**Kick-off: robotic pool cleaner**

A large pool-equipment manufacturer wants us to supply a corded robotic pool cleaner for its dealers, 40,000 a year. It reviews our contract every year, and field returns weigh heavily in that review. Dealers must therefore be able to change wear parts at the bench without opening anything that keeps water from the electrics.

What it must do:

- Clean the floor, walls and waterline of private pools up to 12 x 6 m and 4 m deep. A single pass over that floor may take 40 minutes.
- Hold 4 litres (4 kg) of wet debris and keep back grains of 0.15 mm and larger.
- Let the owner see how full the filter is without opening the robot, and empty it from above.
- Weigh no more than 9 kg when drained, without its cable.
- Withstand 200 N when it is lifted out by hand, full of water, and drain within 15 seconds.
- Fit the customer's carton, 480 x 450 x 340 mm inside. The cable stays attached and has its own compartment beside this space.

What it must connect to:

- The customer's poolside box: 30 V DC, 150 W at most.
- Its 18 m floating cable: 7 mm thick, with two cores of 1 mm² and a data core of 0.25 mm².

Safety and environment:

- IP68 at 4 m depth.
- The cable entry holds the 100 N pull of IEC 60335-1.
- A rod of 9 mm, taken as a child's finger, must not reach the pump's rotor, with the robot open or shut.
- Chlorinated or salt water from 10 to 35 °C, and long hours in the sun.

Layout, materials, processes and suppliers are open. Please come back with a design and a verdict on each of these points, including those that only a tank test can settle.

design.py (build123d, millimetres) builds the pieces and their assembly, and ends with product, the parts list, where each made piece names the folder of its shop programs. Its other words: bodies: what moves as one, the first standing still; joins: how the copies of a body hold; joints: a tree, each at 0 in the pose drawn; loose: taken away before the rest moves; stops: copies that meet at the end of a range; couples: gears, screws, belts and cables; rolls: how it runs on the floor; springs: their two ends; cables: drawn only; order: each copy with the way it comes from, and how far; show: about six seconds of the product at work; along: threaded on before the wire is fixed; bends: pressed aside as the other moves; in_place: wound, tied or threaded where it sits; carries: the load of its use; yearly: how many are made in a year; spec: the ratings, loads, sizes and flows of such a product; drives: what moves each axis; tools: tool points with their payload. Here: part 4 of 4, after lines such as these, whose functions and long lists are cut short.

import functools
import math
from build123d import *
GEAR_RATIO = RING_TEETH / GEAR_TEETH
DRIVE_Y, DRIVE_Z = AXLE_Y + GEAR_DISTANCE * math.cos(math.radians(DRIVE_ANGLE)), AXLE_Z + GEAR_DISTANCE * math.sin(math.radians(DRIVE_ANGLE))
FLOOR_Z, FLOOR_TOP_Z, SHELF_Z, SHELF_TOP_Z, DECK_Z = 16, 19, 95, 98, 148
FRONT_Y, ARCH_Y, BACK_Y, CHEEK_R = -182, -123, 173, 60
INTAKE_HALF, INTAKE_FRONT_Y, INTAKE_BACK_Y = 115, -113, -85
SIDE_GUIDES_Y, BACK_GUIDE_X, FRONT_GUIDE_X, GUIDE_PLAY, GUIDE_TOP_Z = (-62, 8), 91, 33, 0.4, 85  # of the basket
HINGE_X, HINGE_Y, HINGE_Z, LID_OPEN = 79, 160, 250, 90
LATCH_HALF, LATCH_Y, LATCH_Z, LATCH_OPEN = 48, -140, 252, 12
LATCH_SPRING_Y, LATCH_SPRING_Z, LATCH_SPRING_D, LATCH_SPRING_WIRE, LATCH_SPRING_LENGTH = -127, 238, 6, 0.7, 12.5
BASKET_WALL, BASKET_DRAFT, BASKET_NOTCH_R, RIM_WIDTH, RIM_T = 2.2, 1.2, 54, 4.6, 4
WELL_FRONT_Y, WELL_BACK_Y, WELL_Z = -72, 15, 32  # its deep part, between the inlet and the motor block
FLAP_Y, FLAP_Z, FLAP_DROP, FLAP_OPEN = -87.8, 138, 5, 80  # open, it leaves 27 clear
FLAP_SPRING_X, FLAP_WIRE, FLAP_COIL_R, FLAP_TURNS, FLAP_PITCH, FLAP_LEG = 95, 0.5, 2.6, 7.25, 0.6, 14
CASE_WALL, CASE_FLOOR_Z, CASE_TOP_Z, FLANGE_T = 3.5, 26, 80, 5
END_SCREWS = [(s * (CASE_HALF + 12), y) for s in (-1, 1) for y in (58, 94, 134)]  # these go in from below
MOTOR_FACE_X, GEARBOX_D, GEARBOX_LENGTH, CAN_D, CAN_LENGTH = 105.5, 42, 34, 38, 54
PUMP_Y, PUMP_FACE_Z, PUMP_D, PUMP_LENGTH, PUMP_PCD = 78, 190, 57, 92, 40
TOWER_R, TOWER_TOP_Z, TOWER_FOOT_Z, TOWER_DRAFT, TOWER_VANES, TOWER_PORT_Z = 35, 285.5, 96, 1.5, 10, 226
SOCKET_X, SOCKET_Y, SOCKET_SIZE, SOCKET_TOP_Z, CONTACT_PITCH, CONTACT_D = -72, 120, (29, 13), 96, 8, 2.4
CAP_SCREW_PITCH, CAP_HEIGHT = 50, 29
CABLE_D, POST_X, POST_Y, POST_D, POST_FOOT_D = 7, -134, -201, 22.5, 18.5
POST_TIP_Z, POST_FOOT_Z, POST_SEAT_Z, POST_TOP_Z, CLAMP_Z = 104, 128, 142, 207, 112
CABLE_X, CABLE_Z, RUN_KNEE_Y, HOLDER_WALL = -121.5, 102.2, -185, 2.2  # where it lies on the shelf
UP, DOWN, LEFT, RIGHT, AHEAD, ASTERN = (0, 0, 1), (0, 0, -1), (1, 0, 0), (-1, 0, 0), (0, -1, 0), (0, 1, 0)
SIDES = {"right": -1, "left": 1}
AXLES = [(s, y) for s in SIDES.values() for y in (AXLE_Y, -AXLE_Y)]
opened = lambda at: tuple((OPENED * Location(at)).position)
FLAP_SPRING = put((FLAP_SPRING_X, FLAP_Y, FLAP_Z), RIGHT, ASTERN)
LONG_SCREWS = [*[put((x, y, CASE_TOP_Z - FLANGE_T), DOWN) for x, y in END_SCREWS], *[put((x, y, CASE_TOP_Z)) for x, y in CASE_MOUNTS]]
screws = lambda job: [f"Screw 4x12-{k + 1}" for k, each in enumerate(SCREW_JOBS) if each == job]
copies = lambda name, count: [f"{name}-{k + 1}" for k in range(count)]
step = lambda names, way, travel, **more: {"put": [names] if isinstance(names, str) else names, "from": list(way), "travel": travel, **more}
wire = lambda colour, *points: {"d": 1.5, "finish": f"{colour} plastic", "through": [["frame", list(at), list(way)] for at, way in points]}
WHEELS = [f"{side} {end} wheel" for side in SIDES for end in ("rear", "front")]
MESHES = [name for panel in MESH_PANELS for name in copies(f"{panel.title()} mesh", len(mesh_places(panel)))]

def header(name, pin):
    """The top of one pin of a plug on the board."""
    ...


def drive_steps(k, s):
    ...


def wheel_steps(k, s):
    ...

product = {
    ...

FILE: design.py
    "couples": [
        couple for k, side in enumerate(SIDES, 1) for couple in (
            {"follows": f"{side} pinion", "drive": f"{side} rear wheel", "ratio": GEAR_RATIO, "between": [f"Drive gear-{k}", f"Wheel-{2 * k - 1}"]},
            {"follows": f"{side} front wheel", "drive": f"{side} rear wheel", "between": [f"Wheel-{2 * k}", f"Wheel-{2 * k - 1}"], "belt": f"Track-{k}"},
            {"follows": f"{side} brush", "drive": f"{side} front wheel", "ratio": GEAR_RATIO, "between": [f"Brush gear-{k}", f"Wheel-{2 * k}"]},
        )
    ],
    "drives": [
        # 1.2 N m at 110 rpm through 12 : 42 gears: 3.8 N m at 31 rpm, or 0.23 m/s
        *[{"joint": f"{side} rear wheel", "by": [f"Drive motor-{k}", f"Drive shaft-{k}"], "rated": 3.8, "peak": 7, "speed": 188} for k, side in enumerate(SIDES, 1)],
        {"joint": "impeller", "by": ["Pump motor-1", "Pump shaft-1"], "rated": 0.2, "peak": 0.4, "speed": 16800},
    ],
    "tools": [{"on": "Filter basket-1", "at": [FRONT_GUIDE_X, -28, WELL_Z + BASKET_WALL], "payload_kg": 4}],  # 4 litres of wet debris
    "carries": [{"on": ["Filter basket-1"], "newtons": 40}],
    "rolls": {"along": list(AHEAD), "wheels": [[name, f"Wheel-{k}"] for k, name in enumerate(WHEELS, 1)]},
    "springs": [
        {"copy": "Latch spring-1", "from": ["lid", opened((0, LATCH_SPRING_Y, LATCH_SPRING_Z))], "to": ["latch", opened((0, LATCH_SPRING_Y, LATCH_SPRING_Z + LATCH_SPRING_LENGTH))]},
        {"copy": "Flap spring-1", "from": ["basket", tuple((FLAP_SPRING * Location((FLAP_COIL_R, -FLAP_LEG, 0))).position)], "to": ["inlet flap", tuple((FLAP_SPRING * Location((-FLAP_LEG, FLAP_COIL_R, FLAP_TURNS * FLAP_PITCH))).position)]},
    ],
    # Rails and wiring
    #   30 V DC, 5 A: poolside box (left out), which limits the current > floating cable, 2 x 1 + 0.25 mm2 in foamed PE > plug and socket > J1 > fuse F1, against a short on the board
    #   3.3 V, 0.1 A: regulator U1, for the controller U2, the accelerometer with gyroscope U5 and the amplifier U6; Q2 switches the filter light D3
    #   right drive motor, 1 A (2 A peak): H-bridge U3 > J2;  left drive motor: H-bridge U4 > J3
    #     each bridge reports its current to the controller, which backs off from a jam; it chops at 2.1 A, so a stalled motor (6 ohm) takes 0.9 A from the rail
    #   pump motor, 2.7 A (5.4 A peak): switch Q1 > J4; amplifier U6 reads its shunt, 0.4 V an amp, which also tells water from air
    #   the controller holds the three motors together to 4.8 A from the rail: it slows the tracks first, and ramps the pump up before they start
    #   data, at 30 V levels: third core > J1.3 > divider and open collector Q3 > controller; the box's button and the app stop the robot by cutting the 30 V
    "cables": [
        {"d": CABLE_D, "finish": "dark grey rubber", "through": [["frame", list(at), list(way)] for at, way in (
            ((POST_X, POST_Y, POST_TOP_Z), DOWN), ((POST_X, POST_Y, POST_FOOT_Z), DOWN), ((CABLE_X - 1, FRONT_Y + 1, CABLE_Z), (0.3, 1, 0)), ((CABLE_X, -168, CABLE_Z), ASTERN), ((CABLE_X, -138, CABLE_Z), ASTERN),
            ((-124, -50, 112), ASTERN), ((-122, 105, 112), ASTERN), ((SOCKET_X - 36, SOCKET_Y + 30, SOCKET_TOP_Z + CAP_HEIGHT + 24), UP), ((SOCKET_X - 18, SOCKET_Y + 15, SOCKET_TOP_Z + CAP_HEIGHT + 47), (1.2, -1, 0)),
            ((SOCKET_X, SOCKET_Y, SOCKET_TOP_Z + CAP_HEIGHT + 24), DOWN), ((SOCKET_X, SOCKET_Y, SOCKET_TOP_Z + CAP_HEIGHT - 12), DOWN))]},
        # the leads to the cover lie in loops over the board, long enough to set the cover down beside the case
        *[wire(colour, header("J1", k), ((-30, 70 + 2 * k, 57), LEFT), ((-8 + 2 * k, 59, 58), AHEAD), ((-40, 50 - 2 * k, 62), RIGHT), ((x, 72, 70), ASTERN), ((x, SOCKET_Y - 22, 76), ASTERN), ((x, SOCKET_Y, CASE_TOP_Z - 3), ASTERN))
          for k, colour in enumerate(("orange", "black", "yellow")) for x in [SOCKET_X + (k - 1) * CONTACT_PITCH]],
        *[wire(colour, header(plug, k), ((s * (8 + 3 * k), DRIVE_Y - 13 + 26 * (1 - k) - 8, DRIVE_Z + 10), ASTERN), ((s * (MOTOR_FACE_X - GEARBOX_LENGTH - CAN_LENGTH - 3), DRIVE_Y + 13 - 26 * k, DRIVE_Z), (s, 0, 0)))
          for plug, s in (("J2", -1), ("J3", 1)) for k, colour in enumerate(("red", "black"))],
        *[wire(colour, header("J4", k), ((22, 74 + 2 * k, 57), LEFT), ((46, 49, 59 + 2 * k), LEFT), ((58 - 2 * k, 66, 66), ASTERN), ((30, 64 + 22 * k, 68), RIGHT), ((0, PUMP_Y + 40 * k - 20, PUMP_FACE_Z - PUMP_LENGTH - 6), UP))
          for k, colour in enumerate(("red", "black"))],
    ],
    "order": [
        {"put": ["Chassis-1"]},
        step("Inlet channel-1", UP, 140),
        step(screws("channel"), DOWN, 20),
        step("Basket seal-1", UP, 60),
        step(copies("Trim weight", 2), UP, 140),
        step(copies("Screw M4x10", 2), DOWN, 20),
        {"group": "motor block", "steps": [
            {"put": ["Block case-1"]},
            *drive_steps(1, -1),
            *drive_steps(2, 1),
            step(["Control board-1", "Drying sachet-1"], UP, 60),
            step(copies("Screw 2.9x9.5", 4), UP, 55),
            step("Case O-ring-1", UP, 10),
            {"group": "cover", "steps": [
                {"put": ["Socket-1"]},
                step("Block cover-1", DOWN, 20),
                step("Window O-ring-1", UP, 20),
                step("Light window-1", UP, 45),
                step(copies("Screw 2.9x9.5", 6)[4:], UP, 20),
                step(["Pump motor-1", "Pump shaft-1"], DOWN, 170),
                step("Pump strap-1", DOWN, 30),
                step(screws("strap"), DOWN, 20),
                *[step(name, UP, 55) for name in copies("Pump seal", 2)],
            ]},
            step("@cover", UP, 20),
            step(screws("cover"), UP, 20),
            step(copies("Screw 4x16", len(END_SCREWS)), DOWN, 60),
            step("Impeller-1", UP, 20),
            step("Screw M3x12-1", UP, 20),
            step("Outlet tower-1", UP, 160),
            step(screws("tower"), UP, 20),
        ]},
        step("@motor block", UP, 150),
        step(copies("Screw 4x16", len(LONG_SCREWS))[len(END_SCREWS):], UP, 90),
        step("Plug-1", UP, 80),
        step("Connector cap-1", UP, 70),
        step([*screws("cap"), "Cable gland-1"], UP, 70),
        step("Cable holder-1", UP, 60),
        step([*screws("clamp"), "Bend relief-1"], UP, 50),
        {"group": "brushes", "steps": [
            {"put": ["Roller support-1"]},
            *[step(f"Roller-{k}", (s, 0, 0), 20) for k, s in enumerate(SIDES.values(), 1)],
        ]},
        step("@brushes", DOWN, 90),
        step(screws("support"), UP, 60),
        *[each for k, s in enumerate(SIDES.values(), 1) for each in (
            step([f"Outer bearing-{k}", f"Outer bearing-{k + 2}", f"Axle sleeve-{2 * k - 1}", f"Axle sleeve-{2 * k}"], (s, 0, 0), 30),
            step([f"Drive gear-{k}", f"Brush gear-{k}"], (s, 0, 0), 45),
            step(screws("brush")[k - 1], (s, 0, 0), 50))],
        *[{"put": [name], "in_place": "wound"} for name in copies("Brush skin", 2)],
        *[each for k, (s, _) in enumerate(AXLES, 1) for each in wheel_steps(k, s)],
        *[step(f"Track-{k}", (s, 0, 0), 50) for k, s in enumerate(SIDES.values(), 1)],
        *[step(f"Side plate-{k}", (s, 0, 0), 70) for k, s in enumerate(SIDES.values(), 1)],
        step(copies("Float", 2), UP, 20),
        {"group": "shell", "steps": [{"put": ["Shell-1"]}, step("Handle-1", UP, 140), step(screws("handle"), DOWN, 110)]},
        step("@shell", UP, 200),
        step(screws("shell front"), UP, 110),
        step(screws("shell rear"), ASTERN, 20),
        {"group": "grid", "steps": [{"put": ["Rear grid-1"]}, step("Drain flap-1", AHEAD, 20), step("Rear float-1", AHEAD, 55)]},
        step("@grid", ASTERN, 100),
        step(screws("grid"), ASTERN, 35),
        {"group": "lid", "steps": [
            {"put": ["Lid-1"]},
            step("Latch-1", AHEAD, 40),
            step("Latch spring-1", AHEAD, 25),
            step("Latch holder-1", AHEAD, 30),
            step(screws("latch"), AHEAD, 25),
            step(copies("Hinge arm", 2), AHEAD, 20),
            step(screws("arm"), AHEAD, 25),
        ]},
        step("@lid", UP, 60),
        step("Hinge pin-1", LEFT, 25),
        step("Hinge pin-2", RIGHT, 25),
        {"group": "filter", "steps": [
            {"put": ["Filter basket-1"]},
            step(MESHES, UP, 240),
            step("Rim seal-1", UP, 20),
            {"group": "flap", "steps": [{"put": ["Inlet flap-1"]}, step("Flap spring-1", LEFT, 15)]},
            {"group": "hood", "steps": [{"put": ["Filter hood-1"]}, step("@flap", ASTERN, 35)]},
            step("@hood", AHEAD, 20),
        ]},
        step("@filter", UP, 260),
    ],
    "show": [
        {"move": {"basket": 110}, "seconds": 0.7},
        {"move": {"basket": 0}, "seconds": 0.6},
        {"move": {"latch": LATCH_OPEN}, "seconds": 0.2},
        {"move": {"lid": LID_OPEN}, "seconds": 1},
        {"move": {"latch": 0}, "seconds": 0.2},
        {"light": True, "seconds": 0.2},
        {"move": {"impeller": 720, "inlet flap": FLAP_OPEN}, "seconds": 0.6},
        {"move": {"roll": 400, "impeller": 3600}, "seconds": 2, "steady": True},
        {"move": {"roll": 200, "impeller": 5040}, "seconds": 1, "steady": True},
    ],
    "spec": {"size": [400, 430, None], "grams": 8000, "volts": 30, "watts": 150, "ip": 68, "loads": [
        {"on": "Handle-1", "newtons": 200, "way": list(AHEAD), "at": [0, -198, 180]},  # lifted out of the pool, full of water
        {"on": "Cable holder-1", "newtons": 100, "way": list(UP), "at": [POST_X, POST_Y, POST_FOOT_Z]},  # the cable's pull test of IEC 60335-1
    ], "flows": [
        {"of": "water", "bar": 0.02, "in": [0, (INTAKE_FRONT_Y + INTAKE_BACK_Y) / 2, FLOOR_TOP_Z + 5], "out": [0, PUMP_Y + 20, TOWER_TOP_Z - 3], "open": {"inlet flap": FLAP_OPEN, "lid": LID_OPEN}, "bore": 5},  # intake, mesh, impeller and outlet
        {"of": "water", "bar": 0.02, "in": [0, (INTAKE_FRONT_Y + INTAKE_BACK_Y) / 2, FLOOR_TOP_Z + 5], "out": [0, -30, 200], "open": {"inlet flap": FLAP_OPEN, "lid": LID_OPEN}, "bore": 22},  # the dirt's way into the basket
    ]},
}
